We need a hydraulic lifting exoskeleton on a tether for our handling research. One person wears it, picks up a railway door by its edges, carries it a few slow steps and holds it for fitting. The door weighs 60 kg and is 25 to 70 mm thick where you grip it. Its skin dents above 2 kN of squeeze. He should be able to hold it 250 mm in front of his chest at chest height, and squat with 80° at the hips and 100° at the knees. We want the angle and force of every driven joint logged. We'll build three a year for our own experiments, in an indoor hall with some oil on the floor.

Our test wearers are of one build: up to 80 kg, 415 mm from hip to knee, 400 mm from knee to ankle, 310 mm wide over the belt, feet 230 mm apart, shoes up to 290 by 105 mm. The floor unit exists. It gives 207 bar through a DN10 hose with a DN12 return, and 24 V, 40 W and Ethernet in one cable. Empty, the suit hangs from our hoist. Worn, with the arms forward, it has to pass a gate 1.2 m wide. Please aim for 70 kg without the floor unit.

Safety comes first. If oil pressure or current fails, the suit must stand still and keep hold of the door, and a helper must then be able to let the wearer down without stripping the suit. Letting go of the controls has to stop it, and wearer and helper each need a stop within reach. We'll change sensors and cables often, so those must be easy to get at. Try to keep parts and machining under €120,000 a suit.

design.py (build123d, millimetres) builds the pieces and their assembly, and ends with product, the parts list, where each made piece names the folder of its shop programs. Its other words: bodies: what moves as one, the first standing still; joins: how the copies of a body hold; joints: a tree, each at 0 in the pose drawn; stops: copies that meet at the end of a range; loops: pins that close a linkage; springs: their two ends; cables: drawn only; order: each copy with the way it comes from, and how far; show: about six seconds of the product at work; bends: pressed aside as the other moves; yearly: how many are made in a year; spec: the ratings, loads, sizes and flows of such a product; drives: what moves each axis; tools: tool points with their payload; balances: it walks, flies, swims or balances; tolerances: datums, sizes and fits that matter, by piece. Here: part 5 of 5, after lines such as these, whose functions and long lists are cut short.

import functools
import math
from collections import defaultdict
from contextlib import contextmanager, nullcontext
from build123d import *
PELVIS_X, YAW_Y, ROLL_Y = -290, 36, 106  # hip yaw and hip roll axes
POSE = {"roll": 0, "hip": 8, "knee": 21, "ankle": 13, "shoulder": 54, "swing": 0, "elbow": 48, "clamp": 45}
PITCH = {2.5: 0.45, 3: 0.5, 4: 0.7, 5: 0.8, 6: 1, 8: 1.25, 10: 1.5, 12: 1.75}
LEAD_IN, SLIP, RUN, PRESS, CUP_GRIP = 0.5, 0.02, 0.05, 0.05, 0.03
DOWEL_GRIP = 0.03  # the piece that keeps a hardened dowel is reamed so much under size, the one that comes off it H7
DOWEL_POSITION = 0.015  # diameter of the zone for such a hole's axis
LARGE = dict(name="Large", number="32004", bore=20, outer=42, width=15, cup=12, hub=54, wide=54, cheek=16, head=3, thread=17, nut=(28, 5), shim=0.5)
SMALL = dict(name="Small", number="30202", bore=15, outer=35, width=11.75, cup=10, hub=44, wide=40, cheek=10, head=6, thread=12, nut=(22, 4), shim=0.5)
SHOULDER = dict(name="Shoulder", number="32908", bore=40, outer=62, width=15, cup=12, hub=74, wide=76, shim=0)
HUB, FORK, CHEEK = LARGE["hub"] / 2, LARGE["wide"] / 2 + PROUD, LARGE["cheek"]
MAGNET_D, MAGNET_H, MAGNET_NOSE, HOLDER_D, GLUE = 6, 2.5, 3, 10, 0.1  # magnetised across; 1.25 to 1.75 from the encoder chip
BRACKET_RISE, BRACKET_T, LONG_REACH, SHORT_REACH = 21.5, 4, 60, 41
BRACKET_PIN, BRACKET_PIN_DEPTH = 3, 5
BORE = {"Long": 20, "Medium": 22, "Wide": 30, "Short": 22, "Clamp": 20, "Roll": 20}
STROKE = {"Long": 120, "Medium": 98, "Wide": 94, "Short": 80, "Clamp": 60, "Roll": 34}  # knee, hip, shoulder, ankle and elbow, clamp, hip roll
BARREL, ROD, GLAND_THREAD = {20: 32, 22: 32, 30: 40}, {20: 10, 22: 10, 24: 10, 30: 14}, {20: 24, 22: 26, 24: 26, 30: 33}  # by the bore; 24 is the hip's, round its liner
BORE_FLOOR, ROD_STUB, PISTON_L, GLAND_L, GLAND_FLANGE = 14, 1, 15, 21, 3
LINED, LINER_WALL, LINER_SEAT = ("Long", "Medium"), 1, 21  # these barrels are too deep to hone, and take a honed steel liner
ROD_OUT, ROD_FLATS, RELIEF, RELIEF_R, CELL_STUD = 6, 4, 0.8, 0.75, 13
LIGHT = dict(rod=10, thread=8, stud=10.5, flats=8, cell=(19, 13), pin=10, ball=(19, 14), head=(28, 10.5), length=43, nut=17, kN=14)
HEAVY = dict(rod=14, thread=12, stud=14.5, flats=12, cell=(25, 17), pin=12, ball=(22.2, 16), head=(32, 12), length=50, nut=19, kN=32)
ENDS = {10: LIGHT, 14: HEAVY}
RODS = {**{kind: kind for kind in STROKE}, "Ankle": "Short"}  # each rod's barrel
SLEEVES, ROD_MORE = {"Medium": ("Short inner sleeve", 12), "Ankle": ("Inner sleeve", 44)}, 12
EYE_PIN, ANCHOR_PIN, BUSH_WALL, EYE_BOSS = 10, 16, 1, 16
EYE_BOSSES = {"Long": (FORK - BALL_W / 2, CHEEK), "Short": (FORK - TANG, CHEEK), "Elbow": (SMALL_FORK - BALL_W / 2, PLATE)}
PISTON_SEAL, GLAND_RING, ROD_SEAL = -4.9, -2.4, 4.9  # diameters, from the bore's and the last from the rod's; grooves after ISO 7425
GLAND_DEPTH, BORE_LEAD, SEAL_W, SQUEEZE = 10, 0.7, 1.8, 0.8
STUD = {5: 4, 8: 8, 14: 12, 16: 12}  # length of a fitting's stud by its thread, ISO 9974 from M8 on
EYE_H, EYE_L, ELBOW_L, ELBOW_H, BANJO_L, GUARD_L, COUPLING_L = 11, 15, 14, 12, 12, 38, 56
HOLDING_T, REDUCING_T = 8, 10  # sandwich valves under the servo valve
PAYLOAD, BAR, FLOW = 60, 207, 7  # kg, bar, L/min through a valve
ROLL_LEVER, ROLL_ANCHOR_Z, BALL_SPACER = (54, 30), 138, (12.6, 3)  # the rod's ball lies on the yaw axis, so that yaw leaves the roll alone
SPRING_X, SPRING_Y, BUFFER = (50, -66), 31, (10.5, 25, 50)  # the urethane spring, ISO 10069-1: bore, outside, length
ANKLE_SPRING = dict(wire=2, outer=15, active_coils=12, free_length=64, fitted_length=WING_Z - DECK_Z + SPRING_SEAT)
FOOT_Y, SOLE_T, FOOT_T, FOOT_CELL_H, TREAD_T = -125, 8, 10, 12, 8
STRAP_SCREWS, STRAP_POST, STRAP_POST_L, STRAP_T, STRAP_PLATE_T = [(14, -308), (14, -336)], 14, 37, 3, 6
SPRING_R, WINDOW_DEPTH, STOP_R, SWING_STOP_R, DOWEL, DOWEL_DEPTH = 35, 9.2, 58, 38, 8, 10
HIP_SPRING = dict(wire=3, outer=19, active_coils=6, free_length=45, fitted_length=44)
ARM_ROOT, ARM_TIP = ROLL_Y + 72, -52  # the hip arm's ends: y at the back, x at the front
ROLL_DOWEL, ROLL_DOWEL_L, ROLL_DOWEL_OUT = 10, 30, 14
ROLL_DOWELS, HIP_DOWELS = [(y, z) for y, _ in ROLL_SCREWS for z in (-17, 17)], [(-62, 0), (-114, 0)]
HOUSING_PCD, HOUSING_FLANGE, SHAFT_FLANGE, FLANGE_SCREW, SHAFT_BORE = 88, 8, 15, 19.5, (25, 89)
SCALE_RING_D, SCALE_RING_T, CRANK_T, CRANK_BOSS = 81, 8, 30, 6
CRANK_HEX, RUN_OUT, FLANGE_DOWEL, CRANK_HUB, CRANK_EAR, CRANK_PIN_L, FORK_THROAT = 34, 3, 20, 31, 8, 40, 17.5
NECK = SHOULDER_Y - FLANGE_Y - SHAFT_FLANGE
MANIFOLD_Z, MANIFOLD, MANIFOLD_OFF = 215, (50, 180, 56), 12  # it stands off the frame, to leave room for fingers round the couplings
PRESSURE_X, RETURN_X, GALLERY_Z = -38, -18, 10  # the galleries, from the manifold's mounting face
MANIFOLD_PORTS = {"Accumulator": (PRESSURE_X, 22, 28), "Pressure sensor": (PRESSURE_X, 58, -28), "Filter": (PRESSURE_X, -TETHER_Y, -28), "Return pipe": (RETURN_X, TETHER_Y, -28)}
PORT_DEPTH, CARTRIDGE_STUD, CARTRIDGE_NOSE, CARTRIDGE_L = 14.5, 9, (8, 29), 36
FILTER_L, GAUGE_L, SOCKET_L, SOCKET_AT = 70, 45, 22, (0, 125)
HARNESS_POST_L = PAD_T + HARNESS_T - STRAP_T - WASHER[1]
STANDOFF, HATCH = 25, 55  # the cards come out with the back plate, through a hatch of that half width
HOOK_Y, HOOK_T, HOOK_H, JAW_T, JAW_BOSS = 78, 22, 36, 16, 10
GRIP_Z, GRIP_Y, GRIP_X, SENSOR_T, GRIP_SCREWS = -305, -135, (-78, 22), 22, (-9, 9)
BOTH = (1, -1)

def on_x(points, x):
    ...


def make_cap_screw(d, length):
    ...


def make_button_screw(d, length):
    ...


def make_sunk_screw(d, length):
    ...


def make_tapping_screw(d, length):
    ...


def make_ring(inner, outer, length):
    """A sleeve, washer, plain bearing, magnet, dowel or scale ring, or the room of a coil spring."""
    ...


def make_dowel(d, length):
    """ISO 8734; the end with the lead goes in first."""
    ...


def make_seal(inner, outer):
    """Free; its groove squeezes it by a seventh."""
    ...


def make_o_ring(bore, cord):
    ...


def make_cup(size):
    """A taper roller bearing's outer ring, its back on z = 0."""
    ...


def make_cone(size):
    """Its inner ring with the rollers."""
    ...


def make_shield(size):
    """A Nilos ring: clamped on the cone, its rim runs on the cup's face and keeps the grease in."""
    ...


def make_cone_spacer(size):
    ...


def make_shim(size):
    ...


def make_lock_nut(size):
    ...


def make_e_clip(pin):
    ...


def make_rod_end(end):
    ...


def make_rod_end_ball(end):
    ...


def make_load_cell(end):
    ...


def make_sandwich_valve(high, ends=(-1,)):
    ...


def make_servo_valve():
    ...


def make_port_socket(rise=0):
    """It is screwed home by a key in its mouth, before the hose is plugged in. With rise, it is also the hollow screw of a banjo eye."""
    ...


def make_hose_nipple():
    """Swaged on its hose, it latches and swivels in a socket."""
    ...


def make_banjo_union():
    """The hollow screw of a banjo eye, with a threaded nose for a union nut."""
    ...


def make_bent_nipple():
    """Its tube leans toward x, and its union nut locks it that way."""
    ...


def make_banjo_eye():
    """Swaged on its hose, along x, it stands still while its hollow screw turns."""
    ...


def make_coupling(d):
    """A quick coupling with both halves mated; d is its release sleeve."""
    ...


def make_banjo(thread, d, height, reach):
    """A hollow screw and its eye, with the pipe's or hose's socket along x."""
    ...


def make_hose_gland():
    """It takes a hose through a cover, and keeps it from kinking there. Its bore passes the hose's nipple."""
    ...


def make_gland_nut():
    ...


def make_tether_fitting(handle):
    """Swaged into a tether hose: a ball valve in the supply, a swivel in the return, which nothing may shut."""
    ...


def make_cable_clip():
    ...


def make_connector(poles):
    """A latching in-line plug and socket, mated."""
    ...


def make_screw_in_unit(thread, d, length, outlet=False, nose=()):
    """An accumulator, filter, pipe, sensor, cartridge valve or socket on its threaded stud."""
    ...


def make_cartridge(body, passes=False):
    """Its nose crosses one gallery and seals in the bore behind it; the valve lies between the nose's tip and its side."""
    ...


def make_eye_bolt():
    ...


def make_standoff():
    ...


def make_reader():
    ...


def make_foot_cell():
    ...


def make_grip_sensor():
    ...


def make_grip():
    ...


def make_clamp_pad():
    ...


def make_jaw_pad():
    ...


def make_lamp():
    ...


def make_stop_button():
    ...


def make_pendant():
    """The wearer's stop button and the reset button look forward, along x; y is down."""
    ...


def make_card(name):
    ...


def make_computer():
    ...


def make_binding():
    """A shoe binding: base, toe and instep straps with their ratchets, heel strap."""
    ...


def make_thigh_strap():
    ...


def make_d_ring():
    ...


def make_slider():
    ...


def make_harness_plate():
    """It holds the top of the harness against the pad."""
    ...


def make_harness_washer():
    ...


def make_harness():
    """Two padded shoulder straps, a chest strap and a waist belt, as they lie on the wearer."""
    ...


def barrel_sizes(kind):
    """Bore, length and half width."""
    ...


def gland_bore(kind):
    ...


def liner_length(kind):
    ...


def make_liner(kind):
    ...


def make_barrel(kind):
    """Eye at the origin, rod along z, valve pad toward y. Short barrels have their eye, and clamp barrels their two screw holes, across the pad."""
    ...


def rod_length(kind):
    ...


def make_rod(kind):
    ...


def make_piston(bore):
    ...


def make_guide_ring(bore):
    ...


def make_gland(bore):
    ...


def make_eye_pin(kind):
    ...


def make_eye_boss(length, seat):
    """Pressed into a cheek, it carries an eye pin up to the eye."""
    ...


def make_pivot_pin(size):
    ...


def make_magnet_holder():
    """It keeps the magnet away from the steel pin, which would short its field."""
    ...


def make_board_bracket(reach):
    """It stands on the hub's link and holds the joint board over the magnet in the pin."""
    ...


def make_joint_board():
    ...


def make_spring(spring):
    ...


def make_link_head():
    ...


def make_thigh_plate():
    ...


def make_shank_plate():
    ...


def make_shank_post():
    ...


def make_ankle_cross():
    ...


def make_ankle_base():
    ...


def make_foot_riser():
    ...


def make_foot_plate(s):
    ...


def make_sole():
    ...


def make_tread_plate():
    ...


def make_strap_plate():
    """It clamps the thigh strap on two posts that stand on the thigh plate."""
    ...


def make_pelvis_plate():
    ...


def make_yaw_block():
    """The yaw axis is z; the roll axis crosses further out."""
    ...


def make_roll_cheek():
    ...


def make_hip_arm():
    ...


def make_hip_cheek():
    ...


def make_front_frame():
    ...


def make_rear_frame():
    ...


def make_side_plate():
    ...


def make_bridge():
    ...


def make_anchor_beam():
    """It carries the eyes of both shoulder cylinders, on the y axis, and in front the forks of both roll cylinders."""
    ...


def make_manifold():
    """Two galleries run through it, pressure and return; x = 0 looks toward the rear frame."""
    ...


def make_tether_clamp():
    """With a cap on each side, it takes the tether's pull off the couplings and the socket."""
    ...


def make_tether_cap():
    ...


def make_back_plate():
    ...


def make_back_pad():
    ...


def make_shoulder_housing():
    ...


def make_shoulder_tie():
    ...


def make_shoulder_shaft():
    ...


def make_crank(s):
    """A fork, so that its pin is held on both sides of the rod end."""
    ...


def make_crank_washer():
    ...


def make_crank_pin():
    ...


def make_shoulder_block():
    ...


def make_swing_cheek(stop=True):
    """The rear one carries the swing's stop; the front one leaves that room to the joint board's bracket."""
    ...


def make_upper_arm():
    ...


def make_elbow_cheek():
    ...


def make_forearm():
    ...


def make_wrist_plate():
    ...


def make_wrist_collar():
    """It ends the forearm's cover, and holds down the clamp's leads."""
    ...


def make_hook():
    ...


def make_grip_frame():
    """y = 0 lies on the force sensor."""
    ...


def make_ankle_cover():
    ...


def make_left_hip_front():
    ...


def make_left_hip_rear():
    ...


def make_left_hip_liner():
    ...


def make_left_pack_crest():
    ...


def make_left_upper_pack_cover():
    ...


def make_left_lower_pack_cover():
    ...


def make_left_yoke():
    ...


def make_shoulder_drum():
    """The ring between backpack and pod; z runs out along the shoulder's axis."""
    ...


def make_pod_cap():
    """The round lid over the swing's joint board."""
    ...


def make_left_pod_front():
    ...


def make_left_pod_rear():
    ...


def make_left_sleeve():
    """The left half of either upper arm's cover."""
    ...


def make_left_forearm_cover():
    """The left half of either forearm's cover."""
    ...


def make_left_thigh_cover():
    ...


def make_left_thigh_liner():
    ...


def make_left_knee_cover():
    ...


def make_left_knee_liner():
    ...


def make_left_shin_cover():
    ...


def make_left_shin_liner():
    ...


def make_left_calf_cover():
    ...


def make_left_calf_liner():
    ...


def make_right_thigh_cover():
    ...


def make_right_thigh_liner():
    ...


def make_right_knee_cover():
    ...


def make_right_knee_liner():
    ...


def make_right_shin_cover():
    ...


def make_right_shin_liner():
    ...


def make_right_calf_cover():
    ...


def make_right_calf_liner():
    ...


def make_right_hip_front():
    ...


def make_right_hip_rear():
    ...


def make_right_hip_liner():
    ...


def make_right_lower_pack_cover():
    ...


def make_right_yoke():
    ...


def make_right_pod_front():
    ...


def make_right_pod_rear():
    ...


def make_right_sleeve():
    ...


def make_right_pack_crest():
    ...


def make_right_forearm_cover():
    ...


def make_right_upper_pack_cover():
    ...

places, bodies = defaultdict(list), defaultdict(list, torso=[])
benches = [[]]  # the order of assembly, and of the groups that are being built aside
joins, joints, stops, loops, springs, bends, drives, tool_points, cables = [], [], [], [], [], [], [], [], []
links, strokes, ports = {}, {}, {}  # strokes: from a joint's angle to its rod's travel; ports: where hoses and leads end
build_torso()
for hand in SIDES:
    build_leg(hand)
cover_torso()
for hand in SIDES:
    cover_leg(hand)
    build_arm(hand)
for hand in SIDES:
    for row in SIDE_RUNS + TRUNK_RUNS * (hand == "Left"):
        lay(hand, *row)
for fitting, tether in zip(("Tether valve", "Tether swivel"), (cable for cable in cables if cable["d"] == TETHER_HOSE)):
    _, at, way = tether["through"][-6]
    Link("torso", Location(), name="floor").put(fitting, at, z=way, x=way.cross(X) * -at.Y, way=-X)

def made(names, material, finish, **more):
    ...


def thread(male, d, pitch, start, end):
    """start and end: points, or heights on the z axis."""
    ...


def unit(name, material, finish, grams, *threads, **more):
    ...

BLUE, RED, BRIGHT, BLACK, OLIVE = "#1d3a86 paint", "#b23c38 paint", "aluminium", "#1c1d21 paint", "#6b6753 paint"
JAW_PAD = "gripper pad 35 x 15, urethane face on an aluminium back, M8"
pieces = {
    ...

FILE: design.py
    "Hose elbow": unit("swaged banjo DN4 with its hollow screw and sealing rings, M8 x 1, 280 bar", "steel", "zinc steel", 16, thread(True, 8, 1, -STUD[8], 0)),
    "Banjo eye": unit("swaged banjo eye DN4 with sealing rings, 280 bar", "steel", "zinc steel", 10),
    "Hose gland": unit("hose gland with bend guard, bore 12, M16 x 1.5", "brass", "nickel", 28, thread(True, 16, 1.5, -7, 0)),
    "Gland nut": unit("thin back nut for a gland, M16 x 1.5", "brass", "nickel", 2, thread(False, 16, 1.5, 0, 3)),
    "Cable clip": unit("adhesive cable clip 12 x 12", "PA6", "black plastic", 0.4),
    **{name + " connector": unit(f"latching in-line connector, {poles} poles, plug and socket, with adhesive foot", "PA6", "black plastic", poles + 2)
       for name, poles in (("Lamp", 2), ("Stop", 4))},
    "Pressure coupling": unit("flat-face quick coupling ISO 16028 DN10, M14 x 1.5, 350 bar", "steel", "zinc steel", 220, thread(True, 14, 1.5, -STUD[14], 0)),
    "Return coupling": unit("straight-through quick coupling DN12 without valves, M14 x 1.5", "steel", "zinc steel", 170, thread(True, 14, 1.5, -STUD[14], 0)),
    "Return pipe": unit("extension adapter 70 long, M14 x 1.5", "steel", "zinc steel", 110, thread(True, 14, 1.5, -STUD[14], 0), thread(False, 14, 1.5, FILTER_L - PORT_DEPTH, FILTER_L)),
    "Tether swivel": unit("in-line hose swivel DN12, full bore, swaged on its hose", "steel", BLACK, 90),
    "Tether valve": unit("in-line shut-off cock DN10, swaged on its hose, 250 bar", "steel", BLACK, 110),
    "Accumulator": unit("diaphragm accumulator 0.075 L, 250 bar, M14 x 1.5", "steel", BLACK, 700, thread(True, 14, 1.5, -STUD[14], 0)),
    "Filter": unit("in-line pressure filter 5 micron, 250 bar, M14 x 1.5", "aluminium", BRIGHT, 150, thread(True, 14, 1.5, -STUD[14], 0), thread(False, 14, 1.5, FILTER_L - PORT_DEPTH, FILTER_L)),
    "Pressure sensor": unit("pressure transducer 250 bar, 5 V, M14 x 1.5", "stainless steel", "steel", 60, thread(True, 14, 1.5, -STUD[14], 0)),
    **{name: unit(what + ", with its seals, M14 x 1.5", "steel", finish, grams, thread(True, 14, 1.5, -CARTRIDGE_STUD, 0)) for name, what, finish, grams in (
        ("Supply valve", "cartridge solenoid seat valve 24 V 8 W, normally closed", "black plastic", 110),
        ("Dump valve", "cartridge solenoid seat valve 24 V 8 W, normally open", "black plastic", 110),
        ("Relief valve", "cartridge relief valve, set to 225 bar", "zinc steel", 80))},
    "Tether socket": unit("circular panel connector M12 Y-coded, 24 V 6 A and Ethernet, M16 x 1.5", "brass", "nickel", 25, thread(True, 16, 1.5, -STUD[16], 0)),
    "Hoist eye": unit("forged lifting eye with M12 shank, 340 kg", "steel", "zinc steel", 163, thread(True, 12, 1.75, -20.5, 0)),
    "Scale ring": unit("hubless magnetic scale 81 x 40 x 8 with its reading head, absolute 18 bit", "steel", "steel", 150),
    "Scale reader": unit("hubless magnetic scale 81 x 40 x 8 with its reading head, absolute 18 bit", "zinc", "black plastic", 15),
    "Foot load cell": unit("button load cell 1 kN with summing amplifier, 5 V, 26 x 12", "stainless steel", "steel", 35, thread(True, 6, 1, -8, 0), thread(False, 5, 0.8, 3, FOOT_CELL_H)),
    "Grip sensor": unit("six-axis force sensor 500 N, beam type, CAN with terminator", "aluminium", BLACK, 160,
                        *(thread(False, 5, 0.8, [x, -SENSOR_T, GRIP_Z], [x, 12 - SENSOR_T, GRIP_Z]) for x in GRIP_SCREWS)),
    "Grip": unit("hand grip with two-contact three-position enabling switch, two push buttons and 8-core cable", "PA6", "black plastic", 80, thread(False, 6, 1, 0, 14),
                 thread(False, 6, 1, GRIP_X[1] - GRIP_X[0] - 14, GRIP_X[1] - GRIP_X[0])),
    "Clamp pad": unit("gripper pad 38 x 16, urethane face on a steel back, M10", "steel", "#d9d26a plastic", 50, thread(False, 10, 1.5, 0, CELL_STUD + 1)),
    "Jaw pad": unit(JAW_PAD, "TPU", "#d9d26a plastic", 6),
    "Jaw boss": unit(JAW_PAD, "aluminium", BLACK, 25, thread(False, 8, 1.25, 0, JAW_BOSS)),
    "Lamp": unit("LED strip lamp 24 V 3 W, 162 x 50", "aluminium", "#f3f2dc plastic", 55),
    "Stop button": unit("emergency stop button 22 mm, 40 mm head, twist release, 2 NC, with panel clamp", "PA6", "red plastic", 60),
    "Pendant": unit("control pendant with emergency stop, 2 NC, and reset button, on a coiled cord", "ABS", "#d8d8d4 plastic", 110),
    "Computer": unit("single-board computer, Pico-ITX, 24 V 12 W, with inertial sensor, two CAN ports and two watchdog contacts", "FR4", "dark grey plastic", 220),
    "Standoff": unit("hexagon standoff M3 x 25, tapped at both ends", "brass", "nickel", 4.6, thread(False, 3, 0.5, 0, 8), thread(False, 3, 0.5, STANDOFF - 8, STANDOFF)),
    "Manifold spacer": unit("distance sleeve 6.4 x 14 x 12", "aluminium", BRIGHT, 4),
    "Strap post": unit(f"distance sleeve 6.4 x {STRAP_POST} x {STRAP_POST_L}", "aluminium", BRIGHT, 12),
    "Harness washer": unit("square plate washer 6.6 x 30 x 2", "steel", "zinc steel", 13),
    "Harness": unit("padded body harness with waist belt and D-rings", "webbing", "#26262a fabric", 1100),
    "Harness ring": unit("padded body harness with waist belt and D-rings", "steel", "zinc steel", 24),
    "Harness slider": unit("padded body harness with waist belt and D-rings", "steel", "zinc steel", 17),
    "Harness post": unit(f"distance sleeve 6.4 x {STRAP_POST} x {HARNESS_POST_L}", "aluminium", BRIGHT, 8),
    "Thigh strap": unit("padded thigh strap with buckle, 50 mm webbing", "webbing", "#1c1c1e fabric", 90),
    "Shoe binding": unit("snowshoe binding with ratchet straps, 106 wide inside", "TPU", "#8d8d90 plastic", 230),
}
for bore in GLAND_THREAD:
    pieces |= made([f"Gland {bore}"], "phosphor bronze", "bronze", threads=[thread(True, GLAND_THREAD[bore], 1, -8, -2)])
    pieces[f"Gland O ring {bore}"] = {"bought": f"ORING {bore - 2.5}x1.5"}
for bore in BARREL:
    pieces |= made([f"Piston {bore}"], "phosphor bronze", "bronze", threads=[thread(False, ENDS[ROD[bore]]["thread"], 1, 0, PISTON_L)])
    pieces[f"Piston seal {bore}"] = unit(f"piston seal for a cylinder of {bore}, groove after ISO 7425-1", "rubber NBR", "black rubber", bore / 50)
    pieces[f"Guide ring {bore}"] = unit(f"guide band 2.5 x 1.55 for a cylinder of {bore}, ISO 10766", "PTFE", "#6b4a2b plastic", bore / 30, flexible=True)
for kind in STROKE:
    bore, length, _ = barrel_sizes(kind)
    pieces |= made([kind + " barrel"], "aluminium 7075-T6", "#4a5468 paint" if kind in ("Long", "Short") else BLACK,
                   threads=[thread(False, GLAND_THREAD[gland_bore(kind)], 1, length - GLAND_DEPTH, length)])
for kind, tube in RODS.items():
    top, end = rod_length(kind), ENDS[ROD[BORE[tube]]]
    pieces |= made([kind + " rod"], "alloy steel 42CrMo4", "chrome",
                   threads=[thread(True, end["thread"], 1, -ROD_STUB, PISTON_L - 2), thread(True, end["thread"], 1, top + 2, top + end["stud"])])
for kind in LINED:
    pieces[kind + " cylinder liner"] = unit(f"honed cylinder tube {BORE[kind]} x {gland_bore(kind)} x {liner_length(kind)}, H8, Ra 0.2", "steel", "steel", round(0.0248 * (BORE[kind] + LINER_WALL) * liner_length(kind)))
for end, grams in ((LIGHT, (58, 17, 32)), (HEAVY, (88, 27, 62))):
    d, top, rod_end = end["pin"], end["cell"][1], f"steel rod end for a pin of {end['pin']}, tapped M{end['pin']}, {end['kN']} kN"
    pieces[f"Rod end {end['rod']}"] = unit(rod_end, "steel", "zinc steel", grams[0], thread(False, d, PITCH[d], -end["length"], 20 - end["length"]))
    pieces[f"Rod end ball {end['rod']}"] = unit(rod_end, "bearing steel", "chrome", grams[1])
    pieces[f"Load cell {end['rod']}"] = unit(f"in-line load cell {15 if end is LIGHT else 30} kN with amplifier, 5 V, M{end['thread']} x 1 to M{d}", "stainless steel", "steel", grams[2],
                                             thread(False, end["thread"], 1, 0, end["stud"] + 1), thread(True, d, PITCH[d], top, top + CELL_STUD))
for size, grams, spacer in ((LARGE, 98, 26), (SMALL, 54, 14), (SHOULDER, 165, 96)):
    bearing = f"greased taper roller bearing {size['number']}, bore {size['bore']}, outside {size['outer']}"
    pieces[size["name"] + " bearing cup"] = unit(bearing, "bearing steel", "steel", round(0.35 * grams))
    pieces[size["name"] + " bearing cone"] = unit(bearing, "bearing steel", "steel", round(0.65 * grams))
    pieces[size["name"] + " bearing shield"] = unit(f"Nilos ring {size['number']} AV", "steel", "zinc steel", round(grams / 30))
    pieces[size["name"] + " cone spacer"] = unit(f"ground distance sleeve {size['bore']} x {size['bore'] + 4}, matched to its pair of cones", "steel", "steel", spacer)
for size, number, grams in ((LARGE, 3, 13), (SMALL, 1, 7)):
    pieces[size["name"] + " shim"] = unit(f"laminated shim washer {size['bore']} x {size['bore'] + 9} x 0.5, peels by 0.025", "stainless steel", "steel", 1)
    pieces[size["name"] + " lock nut"] = unit(f"lock nut DIN 981 KM{number}, M{size['thread']} x 1", "steel", "steel", grams, thread(False, size["thread"], 1, 0, size["nut"][1]))


def pose(*sides, **angles):
    """Joint angles and jaw gaps, as the travels of the rods that set them."""
    moves = {}
    for side in sides or ("left", "right"):
        for joint, value in angles.items():
            name = f"{side} {joint}"
            if name in strokes:
                moves[name + " stroke"] = round(strokes[name](value), 2)
            else:
                moves[name] = POSE[joint] - value if joint == "clamp" else value
    return moves


for entry in joints:  # a leg swings sideways with its foot raised, and an arm passes the hip when it is spread
    if entry["name"].endswith(("yaw", "ankle roll", "roll stroke")):
        entry["after"] = pose(entry["name"].split()[0], hip=50, knee=60)
    elif entry["name"].endswith("shoulder stroke"):
        entry["after"] = pose(entry["name"].split()[0], swing=22)


def dowel_pattern(face, d, axes):
    """From the face that seats and from two of the holes themselves; axes: a point in each hole."""
    return {"general": "ISO 2768-mK", "datums": [face, axes[0], axes[-1]],
            "features": [{"at": at, "d": d, "size": "H7", "position": DOWEL_POSITION} for at in axes]}


def copies(name, piece):
    return [place * piece for place in places[name]]


if __name__ == "__main__":
    assembly = Compound(children=[
        *copies("Pelvis plate", make_pelvis_plate()),  # Pelvis plate
        *copies("Front frame", make_front_frame()),  # Front frame
        *copies("Rear frame", make_rear_frame()),  # Rear frame
        *copies("Side plate", make_side_plate()),  # Side plate
        *copies("Bridge", make_bridge()),  # Bridge
        *copies("Anchor beam", make_anchor_beam()),  # Anchor beam
        *copies("Manifold", make_manifold()),  # Manifold
        *copies("Tether clamp", make_tether_clamp()),  # Tether clamp
        *copies("Tether cap", make_tether_cap()),  # Tether cap
        *copies("Back plate", make_back_plate()),  # Back plate
        *copies("Back pad", make_back_pad()),  # Back pad
        *copies("Yaw block", make_yaw_block()),  # Yaw block
        *copies("Roll cheek", make_roll_cheek()),  # Roll cheek
        *copies("Hip arm", make_hip_arm()),  # Hip arm
        *copies("Hip cheek", make_hip_cheek()),  # Hip cheek
        *copies("Link head", make_link_head()),  # Link head
        *copies("Thigh plate", make_thigh_plate()),  # Thigh plate
        *copies("Shank plate", make_shank_plate()),  # Shank plate
        *copies("Shank post", make_shank_post()),  # Shank post
        *copies("Ankle cross", make_ankle_cross()),  # Ankle cross
        *copies("Ankle base", make_ankle_base()),  # Ankle base
        *copies("Foot riser", make_foot_riser()),  # Foot riser
        *copies("Sole", make_sole()),  # Sole
        *copies("Tread plate", make_tread_plate()),  # Tread plate
        *copies("Strap plate", make_strap_plate()),  # Strap plate
        *copies("Shoulder housing", make_shoulder_housing()),  # Shoulder housing
        *copies("Shoulder shaft", make_shoulder_shaft()),  # Shoulder shaft
        *copies("Crank washer", make_crank_washer()),  # Crank washer
        *copies("Shoulder block", make_shoulder_block()),  # Shoulder block
        *copies("Swing cheek", make_swing_cheek()),  # Swing cheek
        *copies("Front swing cheek", make_swing_cheek(False)),  # Front swing cheek
        *copies("Upper arm", make_upper_arm()),  # Upper arm
        *copies("Elbow cheek", make_elbow_cheek()),  # Elbow cheek
        *copies("Forearm", make_forearm()),  # Forearm
        *copies("Wrist plate", make_wrist_plate()),  # Wrist plate
        *copies("Wrist collar", make_wrist_collar()),  # Wrist collar
        *copies("Hook", make_hook()),  # Hook
        *copies("Grip frame", make_grip_frame()),  # Grip frame
        *copies("Joint board", make_joint_board()),  # Joint board
        *copies("Left crank", make_crank(1)),  # Left crank
        *copies("Right crank", make_crank(-1)),  # Right crank
        *copies("Left foot plate", make_foot_plate(1)),  # Left foot plate
        *copies("Right foot plate", make_foot_plate(-1)),  # Right foot plate
        *copies("Long barrel", make_barrel("Long")),  # Long barrel
        *copies("Long cylinder liner", make_liner("Long")),  # Long cylinder liner
        *copies("Long rod", make_rod("Long")),  # Long rod
        *copies("Medium barrel", make_barrel("Medium")),  # Medium barrel
        *copies("Medium cylinder liner", make_liner("Medium")),  # Medium cylinder liner
        *copies("Medium rod", make_rod("Medium")),  # Medium rod
        *copies("Wide barrel", make_barrel("Wide")),  # Wide barrel
        *copies("Wide rod", make_rod("Wide")),  # Wide rod
        *copies("Short barrel", make_barrel("Short")),  # Short barrel
        *copies("Short rod", make_rod("Short")),  # Short rod
        *copies("Ankle rod", make_rod("Ankle")),  # Ankle rod
        *copies("Clamp barrel", make_barrel("Clamp")),  # Clamp barrel
        *copies("Clamp rod", make_rod("Clamp")),  # Clamp rod
        *copies("Roll barrel", make_barrel("Roll")),  # Roll barrel
        *copies("Roll rod", make_rod("Roll")),  # Roll rod
        *copies("Piston 20", make_piston(20)),  # Piston 20
        *copies("Gland 20", make_gland(20)),  # Gland 20
        *copies("Piston seal 20", make_seal(20 + PISTON_SEAL, 20 + SQUEEZE)),  # Piston seal 20
        *copies("Guide ring 20", make_guide_ring(20)),  # Guide ring 20
        *copies("Gland O ring 20", make_o_ring(17.5, 1.5)),  # Gland O ring 20
        *copies("Piston 22", make_piston(22)),  # Piston 22
        *copies("Gland 22", make_gland(22)),  # Gland 22
        *copies("Piston seal 22", make_seal(22 + PISTON_SEAL, 22 + SQUEEZE)),  # Piston seal 22
        *copies("Guide ring 22", make_guide_ring(22)),  # Guide ring 22
        *copies("Gland O ring 22", make_o_ring(19.5, 1.5)),  # Gland O ring 22
        *copies("Gland 24", make_gland(24)),  # Gland 24
        *copies("Gland O ring 24", make_o_ring(21.5, 1.5)),  # Gland O ring 24
        *copies("Piston 30", make_piston(30)),  # Piston 30
        *copies("Gland 30", make_gland(30)),  # Gland 30
        *copies("Piston seal 30", make_seal(30 + PISTON_SEAL, 30 + SQUEEZE)),  # Piston seal 30
        *copies("Guide ring 30", make_guide_ring(30)),  # Guide ring 30
        *copies("Gland O ring 30", make_o_ring(27.5, 1.5)),  # Gland O ring 30
        *copies("Rod seal 10", make_seal(10 - SQUEEZE, 10 + ROD_SEAL)),  # Rod seal 10
        *copies("Wiper 10", make_seal(10 - SQUEEZE, 10 + ROD_SEAL)),  # Wiper 10
        *copies("Rod seal 14", make_seal(14 - SQUEEZE, 14 + ROD_SEAL)),  # Rod seal 14
        *copies("Wiper 14", make_seal(14 - SQUEEZE, 14 + ROD_SEAL)),  # Wiper 14
        *copies("Eye bush 30", make_ring(EYE_PIN, EYE_PIN + 2 * BUSH_WALL, 30)),  # Eye bush 30
        *copies("Eye bush 40", make_ring(ANCHOR_PIN, ANCHOR_PIN + 2 * BUSH_WALL, 40)),  # Eye bush 40
        *copies("Short inner sleeve", make_ring(10, 18, SLEEVES["Medium"][1])),  # Short inner sleeve
        *copies("Inner sleeve", make_ring(10, 18, SLEEVES["Ankle"][1])),  # Inner sleeve
        *copies("Shoulder tie", make_shoulder_tie()),  # Shoulder tie
        *copies("Magnet holder", make_magnet_holder()),  # Magnet holder
        *copies("Jaw pad", make_jaw_pad()),  # Jaw pad
        *copies("Jaw boss", make_ring(8, HOOK_H - 1, JAW_BOSS)),  # Jaw boss
        *copies("Manifold spacer", make_ring(6.4, STRAP_POST, MANIFOLD_OFF)),  # Manifold spacer
        *copies("Strap post", make_ring(6.4, STRAP_POST, STRAP_POST_L)),  # Strap post
        *copies("Ball spacer", make_ring(EYE_PIN, *BALL_SPACER)),  # Ball spacer
        *copies("Harness washer", make_harness_washer()),  # Harness washer
        *copies("Long eye pin", make_eye_pin("Long")),  # Long eye pin
        *copies("Long eye boss", make_eye_boss(*EYE_BOSSES["Long"])),  # Long eye boss
        *copies("Short eye pin", make_eye_pin("Short")),  # Short eye pin
        *copies("Short eye boss", make_eye_boss(*EYE_BOSSES["Short"])),  # Short eye boss
        *copies("Medium eye pin", make_eye_pin("Medium")),  # Medium eye pin
        *copies("Roll eye pin", make_eye_pin("Roll")),  # Roll eye pin
        *copies("Wide eye pin", make_eye_pin("Wide")),  # Wide eye pin
        *copies("Elbow eye boss", make_eye_boss(*EYE_BOSSES["Elbow"])),  # Elbow eye boss
        *copies("Large pivot pin", make_pivot_pin(LARGE)),  # Large pivot pin
        *copies("Small pivot pin", make_pivot_pin(SMALL)),  # Small pivot pin
        *copies("Long board bracket", make_board_bracket(LONG_REACH)),  # Long board bracket
        *copies("Short board bracket", make_board_bracket(SHORT_REACH)),  # Short board bracket
        *copies("Hip spring", make_spring(HIP_SPRING)),  # Hip spring
        *copies("Ankle spring", make_spring(ANKLE_SPRING)),  # Ankle spring
        *copies("Ankle buffer", make_ring(*BUFFER)),  # Ankle buffer
        *copies("Trunk board", make_card("Trunk board")),  # Trunk board
        *copies("Power board", make_card("Power board")),  # Power board
        *copies("Ankle cover", make_ankle_cover()),  # Ankle cover
        *copies("Shoulder drum", make_shoulder_drum()),  # Shoulder drum
        *copies("Pod cap", make_pod_cap()),  # Pod cap
        *copies("Left thigh cover", make_left_thigh_cover()),  # Left thigh cover
        *copies("Right thigh cover", make_right_thigh_cover()),  # Right thigh cover
        *copies("Left thigh liner", make_left_thigh_liner()),  # Left thigh liner
        *copies("Right thigh liner", make_right_thigh_liner()),  # Right thigh liner
        *copies("Left knee cover", make_left_knee_cover()),  # Left knee cover
        *copies("Right knee cover", make_right_knee_cover()),  # Right knee cover
        *copies("Left knee liner", make_left_knee_liner()),  # Left knee liner
        *copies("Right knee liner", make_right_knee_liner()),  # Right knee liner
        *copies("Left shin cover", make_left_shin_cover()),  # Left shin cover
        *copies("Right shin cover", make_right_shin_cover()),  # Right shin cover
        *copies("Left shin liner", make_left_shin_liner()),  # Left shin liner
        *copies("Right shin liner", make_right_shin_liner()),  # Right shin liner
        *copies("Left calf cover", make_left_calf_cover()),  # Left calf cover
        *copies("Right calf cover", make_right_calf_cover()),  # Right calf cover
        *copies("Left calf liner", make_left_calf_liner()),  # Left calf liner
        *copies("Right calf liner", make_right_calf_liner()),  # Right calf liner
        *copies("Left hip front", make_left_hip_front()),  # Left hip front
        *copies("Right hip front", make_right_hip_front()),  # Right hip front
        *copies("Left hip rear", make_left_hip_rear()),  # Left hip rear
        *copies("Right hip rear", make_right_hip_rear()),  # Right hip rear
        *copies("Left hip liner", make_left_hip_liner()),  # Left hip liner
        *copies("Right hip liner", make_right_hip_liner()),  # Right hip liner
        *copies("Left pack crest", make_left_pack_crest()),  # Left pack crest
        *copies("Right pack crest", make_right_pack_crest()),  # Right pack crest
        *copies("Left upper pack cover", make_left_upper_pack_cover()),  # Left upper pack cover
        *copies("Right upper pack cover", make_right_upper_pack_cover()),  # Right upper pack cover
        *copies("Left lower pack cover", make_left_lower_pack_cover()),  # Left lower pack cover
        *copies("Right lower pack cover", make_right_lower_pack_cover()),  # Right lower pack cover
        *copies("Left yoke", make_left_yoke()),  # Left yoke
        *copies("Right yoke", make_right_yoke()),  # Right yoke
        *copies("Left pod front", make_left_pod_front()),  # Left pod front
        *copies("Right pod front", make_right_pod_front()),  # Right pod front
        *copies("Left pod rear", make_left_pod_rear()),  # Left pod rear
        *copies("Right pod rear", make_right_pod_rear()),  # Right pod rear
        *copies("Left sleeve", make_left_sleeve()),  # Left sleeve
        *copies("Right sleeve", make_right_sleeve()),  # Right sleeve
        *copies("Left forearm cover", make_left_forearm_cover()),  # Left forearm cover
        *copies("Right forearm cover", make_right_forearm_cover()),  # Right forearm cover
        *copies("Large bearing cup", make_cup(LARGE)),  # Large bearing cup
        *copies("Large bearing cone", make_cone(LARGE)),  # Large bearing cone
        *copies("Large bearing shield", make_shield(LARGE)),  # Large bearing shield
        *copies("Large cone spacer", make_cone_spacer(LARGE)),  # Large cone spacer
        *copies("Large shim", make_shim(LARGE)),  # Large shim
        *copies("Small bearing cup", make_cup(SMALL)),  # Small bearing cup
        *copies("Small bearing cone", make_cone(SMALL)),  # Small bearing cone
        *copies("Small bearing shield", make_shield(SMALL)),  # Small bearing shield
        *copies("Small cone spacer", make_cone_spacer(SMALL)),  # Small cone spacer
        *copies("Small shim", make_shim(SMALL)),  # Small shim
        *copies("Shoulder bearing cup", make_cup(SHOULDER)),  # Shoulder bearing cup
        *copies("Shoulder bearing cone", make_cone(SHOULDER)),  # Shoulder bearing cone
        *copies("Shoulder bearing shield", make_shield(SHOULDER)),  # Shoulder bearing shield
        *copies("Shoulder cone spacer", make_cone_spacer(SHOULDER)),  # Shoulder cone spacer
        *copies("Large lock nut", make_lock_nut(LARGE)),  # Large lock nut
        *copies("Small lock nut", make_lock_nut(SMALL)),  # Small lock nut
        *copies("E clip 8", make_e_clip(EYE_PIN)),  # E clip 8
        *copies("E clip 12", make_e_clip(ANCHOR_PIN)),  # E clip 12
        *copies("Rod end 10", make_rod_end(LIGHT)),  # Rod end 10
        *copies("Rod end 14", make_rod_end(HEAVY)),  # Rod end 14
        *copies("Rod end ball 10", make_rod_end_ball(LIGHT)),  # Rod end ball 10
        *copies("Rod end ball 14", make_rod_end_ball(HEAVY)),  # Rod end ball 14
        *copies("Load cell 10", make_load_cell(LIGHT)),  # Load cell 10
        *copies("Load cell 14", make_load_cell(HEAVY)),  # Load cell 14
        *copies("Servo valve", make_servo_valve()),  # Servo valve
        *copies("Holding valve", make_sandwich_valve(HOLDING_T, BOTH)),  # Holding valve
        *copies("Reducing valve", make_sandwich_valve(REDUCING_T)),  # Reducing valve
        *copies("Tether valve", make_tether_fitting(True)),  # Tether valve
        *copies("Tether swivel", make_tether_fitting(False)),  # Tether swivel
        *copies("Gland nut", make_gland_nut()),  # Gland nut
        *copies("Grip sensor", make_grip_sensor()),  # Grip sensor
        *copies("Grip", make_grip()),  # Grip
        *copies("Clamp pad", make_clamp_pad()),  # Clamp pad
        *copies("Lamp", make_lamp()),  # Lamp
        *copies("Stop button", make_stop_button()),  # Stop button
        *copies("Pendant", make_pendant()),  # Pendant
        *copies("Cable clip", make_cable_clip()),  # Cable clip
        *copies("Lamp connector", make_connector(2)),  # Lamp connector
        *copies("Stop connector", make_connector(4)),  # Stop connector
        *copies("Computer", make_computer()),  # Computer
        *copies("Thigh strap", make_thigh_strap()),  # Thigh strap
        *copies("Harness", make_harness()),  # Harness
        *copies("Crank pin", make_crank_pin()),  # Crank pin
        *copies("Standoff", make_standoff()),  # Standoff
        *copies("Magnet", make_ring(0, MAGNET_D, MAGNET_H)),  # Magnet
        *copies("Dowel 3x10", make_ring(0, BRACKET_PIN, 10)),  # Dowel 3x10
        *copies("Dowel 8x20", make_dowel(DOWEL, 2 * DOWEL_DEPTH)),  # Dowel 8x20
        *copies("Dowel 8x50", make_dowel(DOWEL, 50)),  # Dowel 8x50
        *copies("Dowel 8x60", make_dowel(DOWEL, 60)),  # Dowel 8x60
        *copies("Dowel 8x80", make_dowel(DOWEL, 80)),  # Dowel 8x80
        *copies("Dowel 10x30", make_dowel(ROLL_DOWEL, ROLL_DOWEL_L)),  # Dowel 10x30
        *copies("Scale ring", make_ring(SHOULDER["bore"], SCALE_RING_D, SCALE_RING_T)),  # Scale ring
        *copies("Scale reader", make_reader()),  # Scale reader
        *copies("Port socket", make_port_socket()),  # Port socket
        *copies("Banjo socket", make_port_socket(EYE_H)),  # Banjo socket
        *copies("Banjo union", make_banjo_union()),  # Banjo union
        *copies("Hose nipple", make_hose_nipple()),  # Hose nipple
        *copies("Bent nipple", make_bent_nipple()),  # Bent nipple
        *copies("Banjo eye", make_banjo_eye()),  # Banjo eye
        *copies("Hose gland", make_hose_gland()),  # Hose gland
        *copies("Banjo", make_banjo(5, 9, 7, BANJO_L)),  # Banjo
        *copies("Hose elbow", make_banjo(8, 12, ELBOW_H, ELBOW_L)),  # Hose elbow
        *copies("Pressure coupling", make_coupling(32)),  # Pressure coupling
        *copies("Return coupling", make_coupling(28)),  # Return coupling
        *copies("Return pipe", make_screw_in_unit(14, 23.5, FILTER_L, True)),  # Return pipe
        *copies("Accumulator", make_screw_in_unit(14, 64, 100)),  # Accumulator
        *copies("Filter", make_screw_in_unit(14, 32, FILTER_L, True)),  # Filter
        *copies("Pressure sensor", make_screw_in_unit(14, 20, GAUGE_L)),  # Pressure sensor
        *copies("Supply valve", make_cartridge(26, True)),  # Supply valve
        *copies("Dump valve", make_cartridge(26)),  # Dump valve
        *copies("Relief valve", make_cartridge(19)),  # Relief valve
        *copies("Tether socket", make_screw_in_unit(16, 20, SOCKET_L)),  # Tether socket
        *copies("Hoist eye", make_eye_bolt()),  # Hoist eye
        *copies("Foot load cell", make_foot_cell()),  # Foot load cell
        *copies("Shoe binding", make_binding()),  # Shoe binding
        *copies("Harness ring", make_d_ring()),  # Harness ring
        *copies("Harness slider", make_slider()),  # Harness slider
        *copies("Harness plate", make_harness_plate()),  # Harness plate
        *copies("Harness post", make_ring(6.4, STRAP_POST, HARNESS_POST_L)),  # Harness post
        *copies("Button screw M2.5x5", make_button_screw(2.5, 5)),  # Button screw M2.5x5
        *copies("Button screw M3x35", make_button_screw(3, 35)),  # Button screw M3x35
        *copies("Button screw M3x6", make_button_screw(3, 6)),  # Button screw M3x6
        *copies("Button screw M4x12", make_button_screw(4, 12)),  # Button screw M4x12
        *copies("Button screw M5x10", make_button_screw(5, 10)),  # Button screw M5x10
        *copies("Button screw M6x20", make_button_screw(6, 20)),  # Button screw M6x20
        *copies("Button screw M6x45", make_button_screw(6, 45)),  # Button screw M6x45
        *copies("Button screw M8x25", make_button_screw(8, 25)),  # Button screw M8x25
        *copies("Button screw M8x30", make_button_screw(8, 30)),  # Button screw M8x30
        *copies("Cap screw M3x12", make_cap_screw(3, 12)),  # Cap screw M3x12
        *copies("Cap screw M3x20", make_cap_screw(3, 20)),  # Cap screw M3x20
        *copies("Cap screw M3x30", make_cap_screw(3, 30)),  # Cap screw M3x30
        *copies("Cap screw M5x20", make_cap_screw(5, 20)),  # Cap screw M5x20
        *copies("Cap screw M5x25", make_cap_screw(5, 25)),  # Cap screw M5x25
        *copies("Cap screw M6x10", make_cap_screw(6, 10)),  # Cap screw M6x10
        *copies("Cap screw M6x16", make_cap_screw(6, 16)),  # Cap screw M6x16
        *copies("Cap screw M6x70", make_cap_screw(6, 70)),  # Cap screw M6x70
        *copies("Cap screw M6x80", make_cap_screw(6, 80)),  # Cap screw M6x80
        *copies("Cap screw M8x20", make_cap_screw(8, 20)),  # Cap screw M8x20
        *copies("Cap screw M8x30", make_cap_screw(8, 30)),  # Cap screw M8x30
        *copies("Cap screw M8x35", make_cap_screw(8, 35)),  # Cap screw M8x35
        *copies("Cap screw M8x80", make_cap_screw(8, 80)),  # Cap screw M8x80

        *copies("Sunk screw M3x10", make_sunk_screw(3, 10)),  # Sunk screw M3x10
        *copies("Sunk screw M5x16", make_sunk_screw(5, 16)),  # Sunk screw M5x16
        *copies("Sunk screw M6x16", make_sunk_screw(6, 16)),  # Sunk screw M6x16
        *copies("Sunk screw M6x55", make_sunk_screw(6, 55)),  # Sunk screw M6x55
        *copies("Sunk screw M8x30", make_sunk_screw(8, 30)),  # Sunk screw M8x30
        *copies("Tapping screw 2.9x9.5", make_tapping_screw(2.9, 9.5)),  # Tapping screw 2.9x9.5
    ])

product = {
    "name": "Full-body hydraulic lifting exoskeleton",
    "yearly": 3,
    "pieces": pieces,
    "bodies": bodies,
    "joins": joins,
    "joints": joints,
    "stops": stops,
    "loops": loops,
    "springs": springs,
    "bends": bends,
    "drives": drives,
    "tools": tool_points,
    "tolerances": {
        "Hip arm": dowel_pattern((PELVIS_X + FORK, ARM_ROOT + 2, 0), ROLL_DOWEL - DOWEL_GRIP, [(PELVIS_X, ROLL_Y + y, z) for y, z in ROLL_DOWELS]),
        "Roll cheek": dowel_pattern((-CHEEK / 2, ARM_ROOT - ROLL_Y + 2, 0), ROLL_DOWEL + SLIP, on_x(ROLL_DOWELS, 0)),
        "Shoulder block": dowel_pattern((FLANGE_DOWEL, -NECK, 0), DOWEL - DOWEL_GRIP, [(0, DOWEL_DEPTH / 2 - NECK, s * FLANGE_DOWEL) for s in BOTH]),
        "Shoulder shaft": dowel_pattern((FLANGE_DOWEL, 0, SHAFT_FLANGE), DOWEL + SLIP, [(0, s * FLANGE_DOWEL, SHAFT_FLANGE - DOWEL_DEPTH / 2) for s in BOTH]),
    },
    "balances": True,  # the wearer balances it; empty, it hangs by its hoist eye
    # 24 V, 1.7 A: tether, socket, 3 A fuse on the power board; feeds the computer (0.5 A), two lamps (0.25 A), the stop relays and the 5 V converter.
    # 5 V, 2 A: converter on the power board; through the trunk board and the four limb buses to twelve joint boards and all sensors (0.9 A), whose signals are divided to 3.3 V.
    # Servo valves, 5 V, 0.14 A; supply and dump valve, 24 V, 0.33 A each; the floor unit's pump contactor, by the tether: each behind both stop relays in series.
    # Two stop channels, behind a 0.5 A fuse. In each, in series: rear button, pendant, the computer's watchdog, and the enabling switches of the left and the right grip.
    # Each grip has its own 8-core cable to the power board: both enabling contacts, its reset button, and its clamp button, which the trunk board reads.
    # The relays are force-guided and hold themselves. Letting go of either grip, or squeezing it through, drops both; a reset button on a grip or the pendant pulls them in again.
    # Roll, hip, knee, ankle and elbow: servo valve (10 mA) and load cell on a "valve" and a "cell" socket of that joint's board, which carries the encoder chip.
    # Foot load cells: the other "cell" of the ankle's board. Clamp: the other "valve" and "cell" of the elbow's board; grip sensor: its other "bus".
    # Shoulder valves, load cells and scale readers, pressure sensor: a socket each on the trunk board. Computer: CAN to that board, Ethernet in the tether.
    # One CAN line runs from grip to grip and one from ankle to ankle, each terminated at both ends. There is no fan.
    # The arm's bus runs through a joint board on the swing's pin. From the absolute angles of shoulder, swing and elbow the controller knows where a grip is,
    # and halts the arm 50 mm short of hip and pack; spread, the arm passes the hip.
    # Oil: tether, filter, supply valve, pressure gallery with its relief valve, and a pair of hoses from valve to valve along each limb. Hoses stand among the cables
    # On a stop or without current the supply valve shuts and the dump valve empties the accumulator; then, as on a burst hose, every holding valve seats,
    # so that the joints stand and the clamps keep their grip. A long 2.5 mm key in its release spindle lets a joint down, with the covers on.
    "cables": cables,
    "order": benches[0],
    "show": [
        {"light": True, "seconds": 0.2},
        {"move": pose(hip=55, knee=74, ankle=19, shoulder=36, elbow=46, swing=14, clamp=80), "seconds": 1.5},
        {"move": pose(swing=4, clamp=40), "seconds": 0.8},
        {"move": pose(hip=8, knee=21, ankle=13, shoulder=80, elbow=62), "seconds": 1.7},
        {"move": pose(shoulder=54, elbow=48, swing=0) | pose("left", hip=35, knee=50, ankle=0, roll=8, yaw=5), "seconds": 0.8},
        {"move": pose("left", hip=8, knee=21, ankle=13, roll=0, yaw=0), "seconds": 0.5},
        {"move": pose("right", hip=35, knee=50, ankle=0, roll=8, yaw=5), "seconds": 0.5},
        {"move": pose("right", hip=8, knee=21, ankle=13, roll=0, yaw=0), "seconds": 0.5},
    ],
    "spec": {
        "grams": 70000,
        "volts": 24,
        "watts": 40,
        "loads": [*({"on": tool["on"], "newtons": 9.81 * tool["payload_kg"], "way": [0, 0, -1], "at": tool["at"]} for tool in tool_points),
                  *({"in": copy, "bar": BAR} for copy in ("Manifold-1", "Long barrel-1", "Medium barrel-1", "Wide barrel-1", "Short barrel-1", "Roll barrel-1"))],
        "flows": [{"of": "oil", "bar": BAR, "in": links["manifold"].point((x, y, -12)), "out": links["manifold"].point((x, MANIFOLD[1] / 2, GALLERY_Z)), "bore": 3}
                  for x, y, _ in (MANIFOLD_PORTS["Filter"], MANIFOLD_PORTS["Return pipe"])],
    },
}
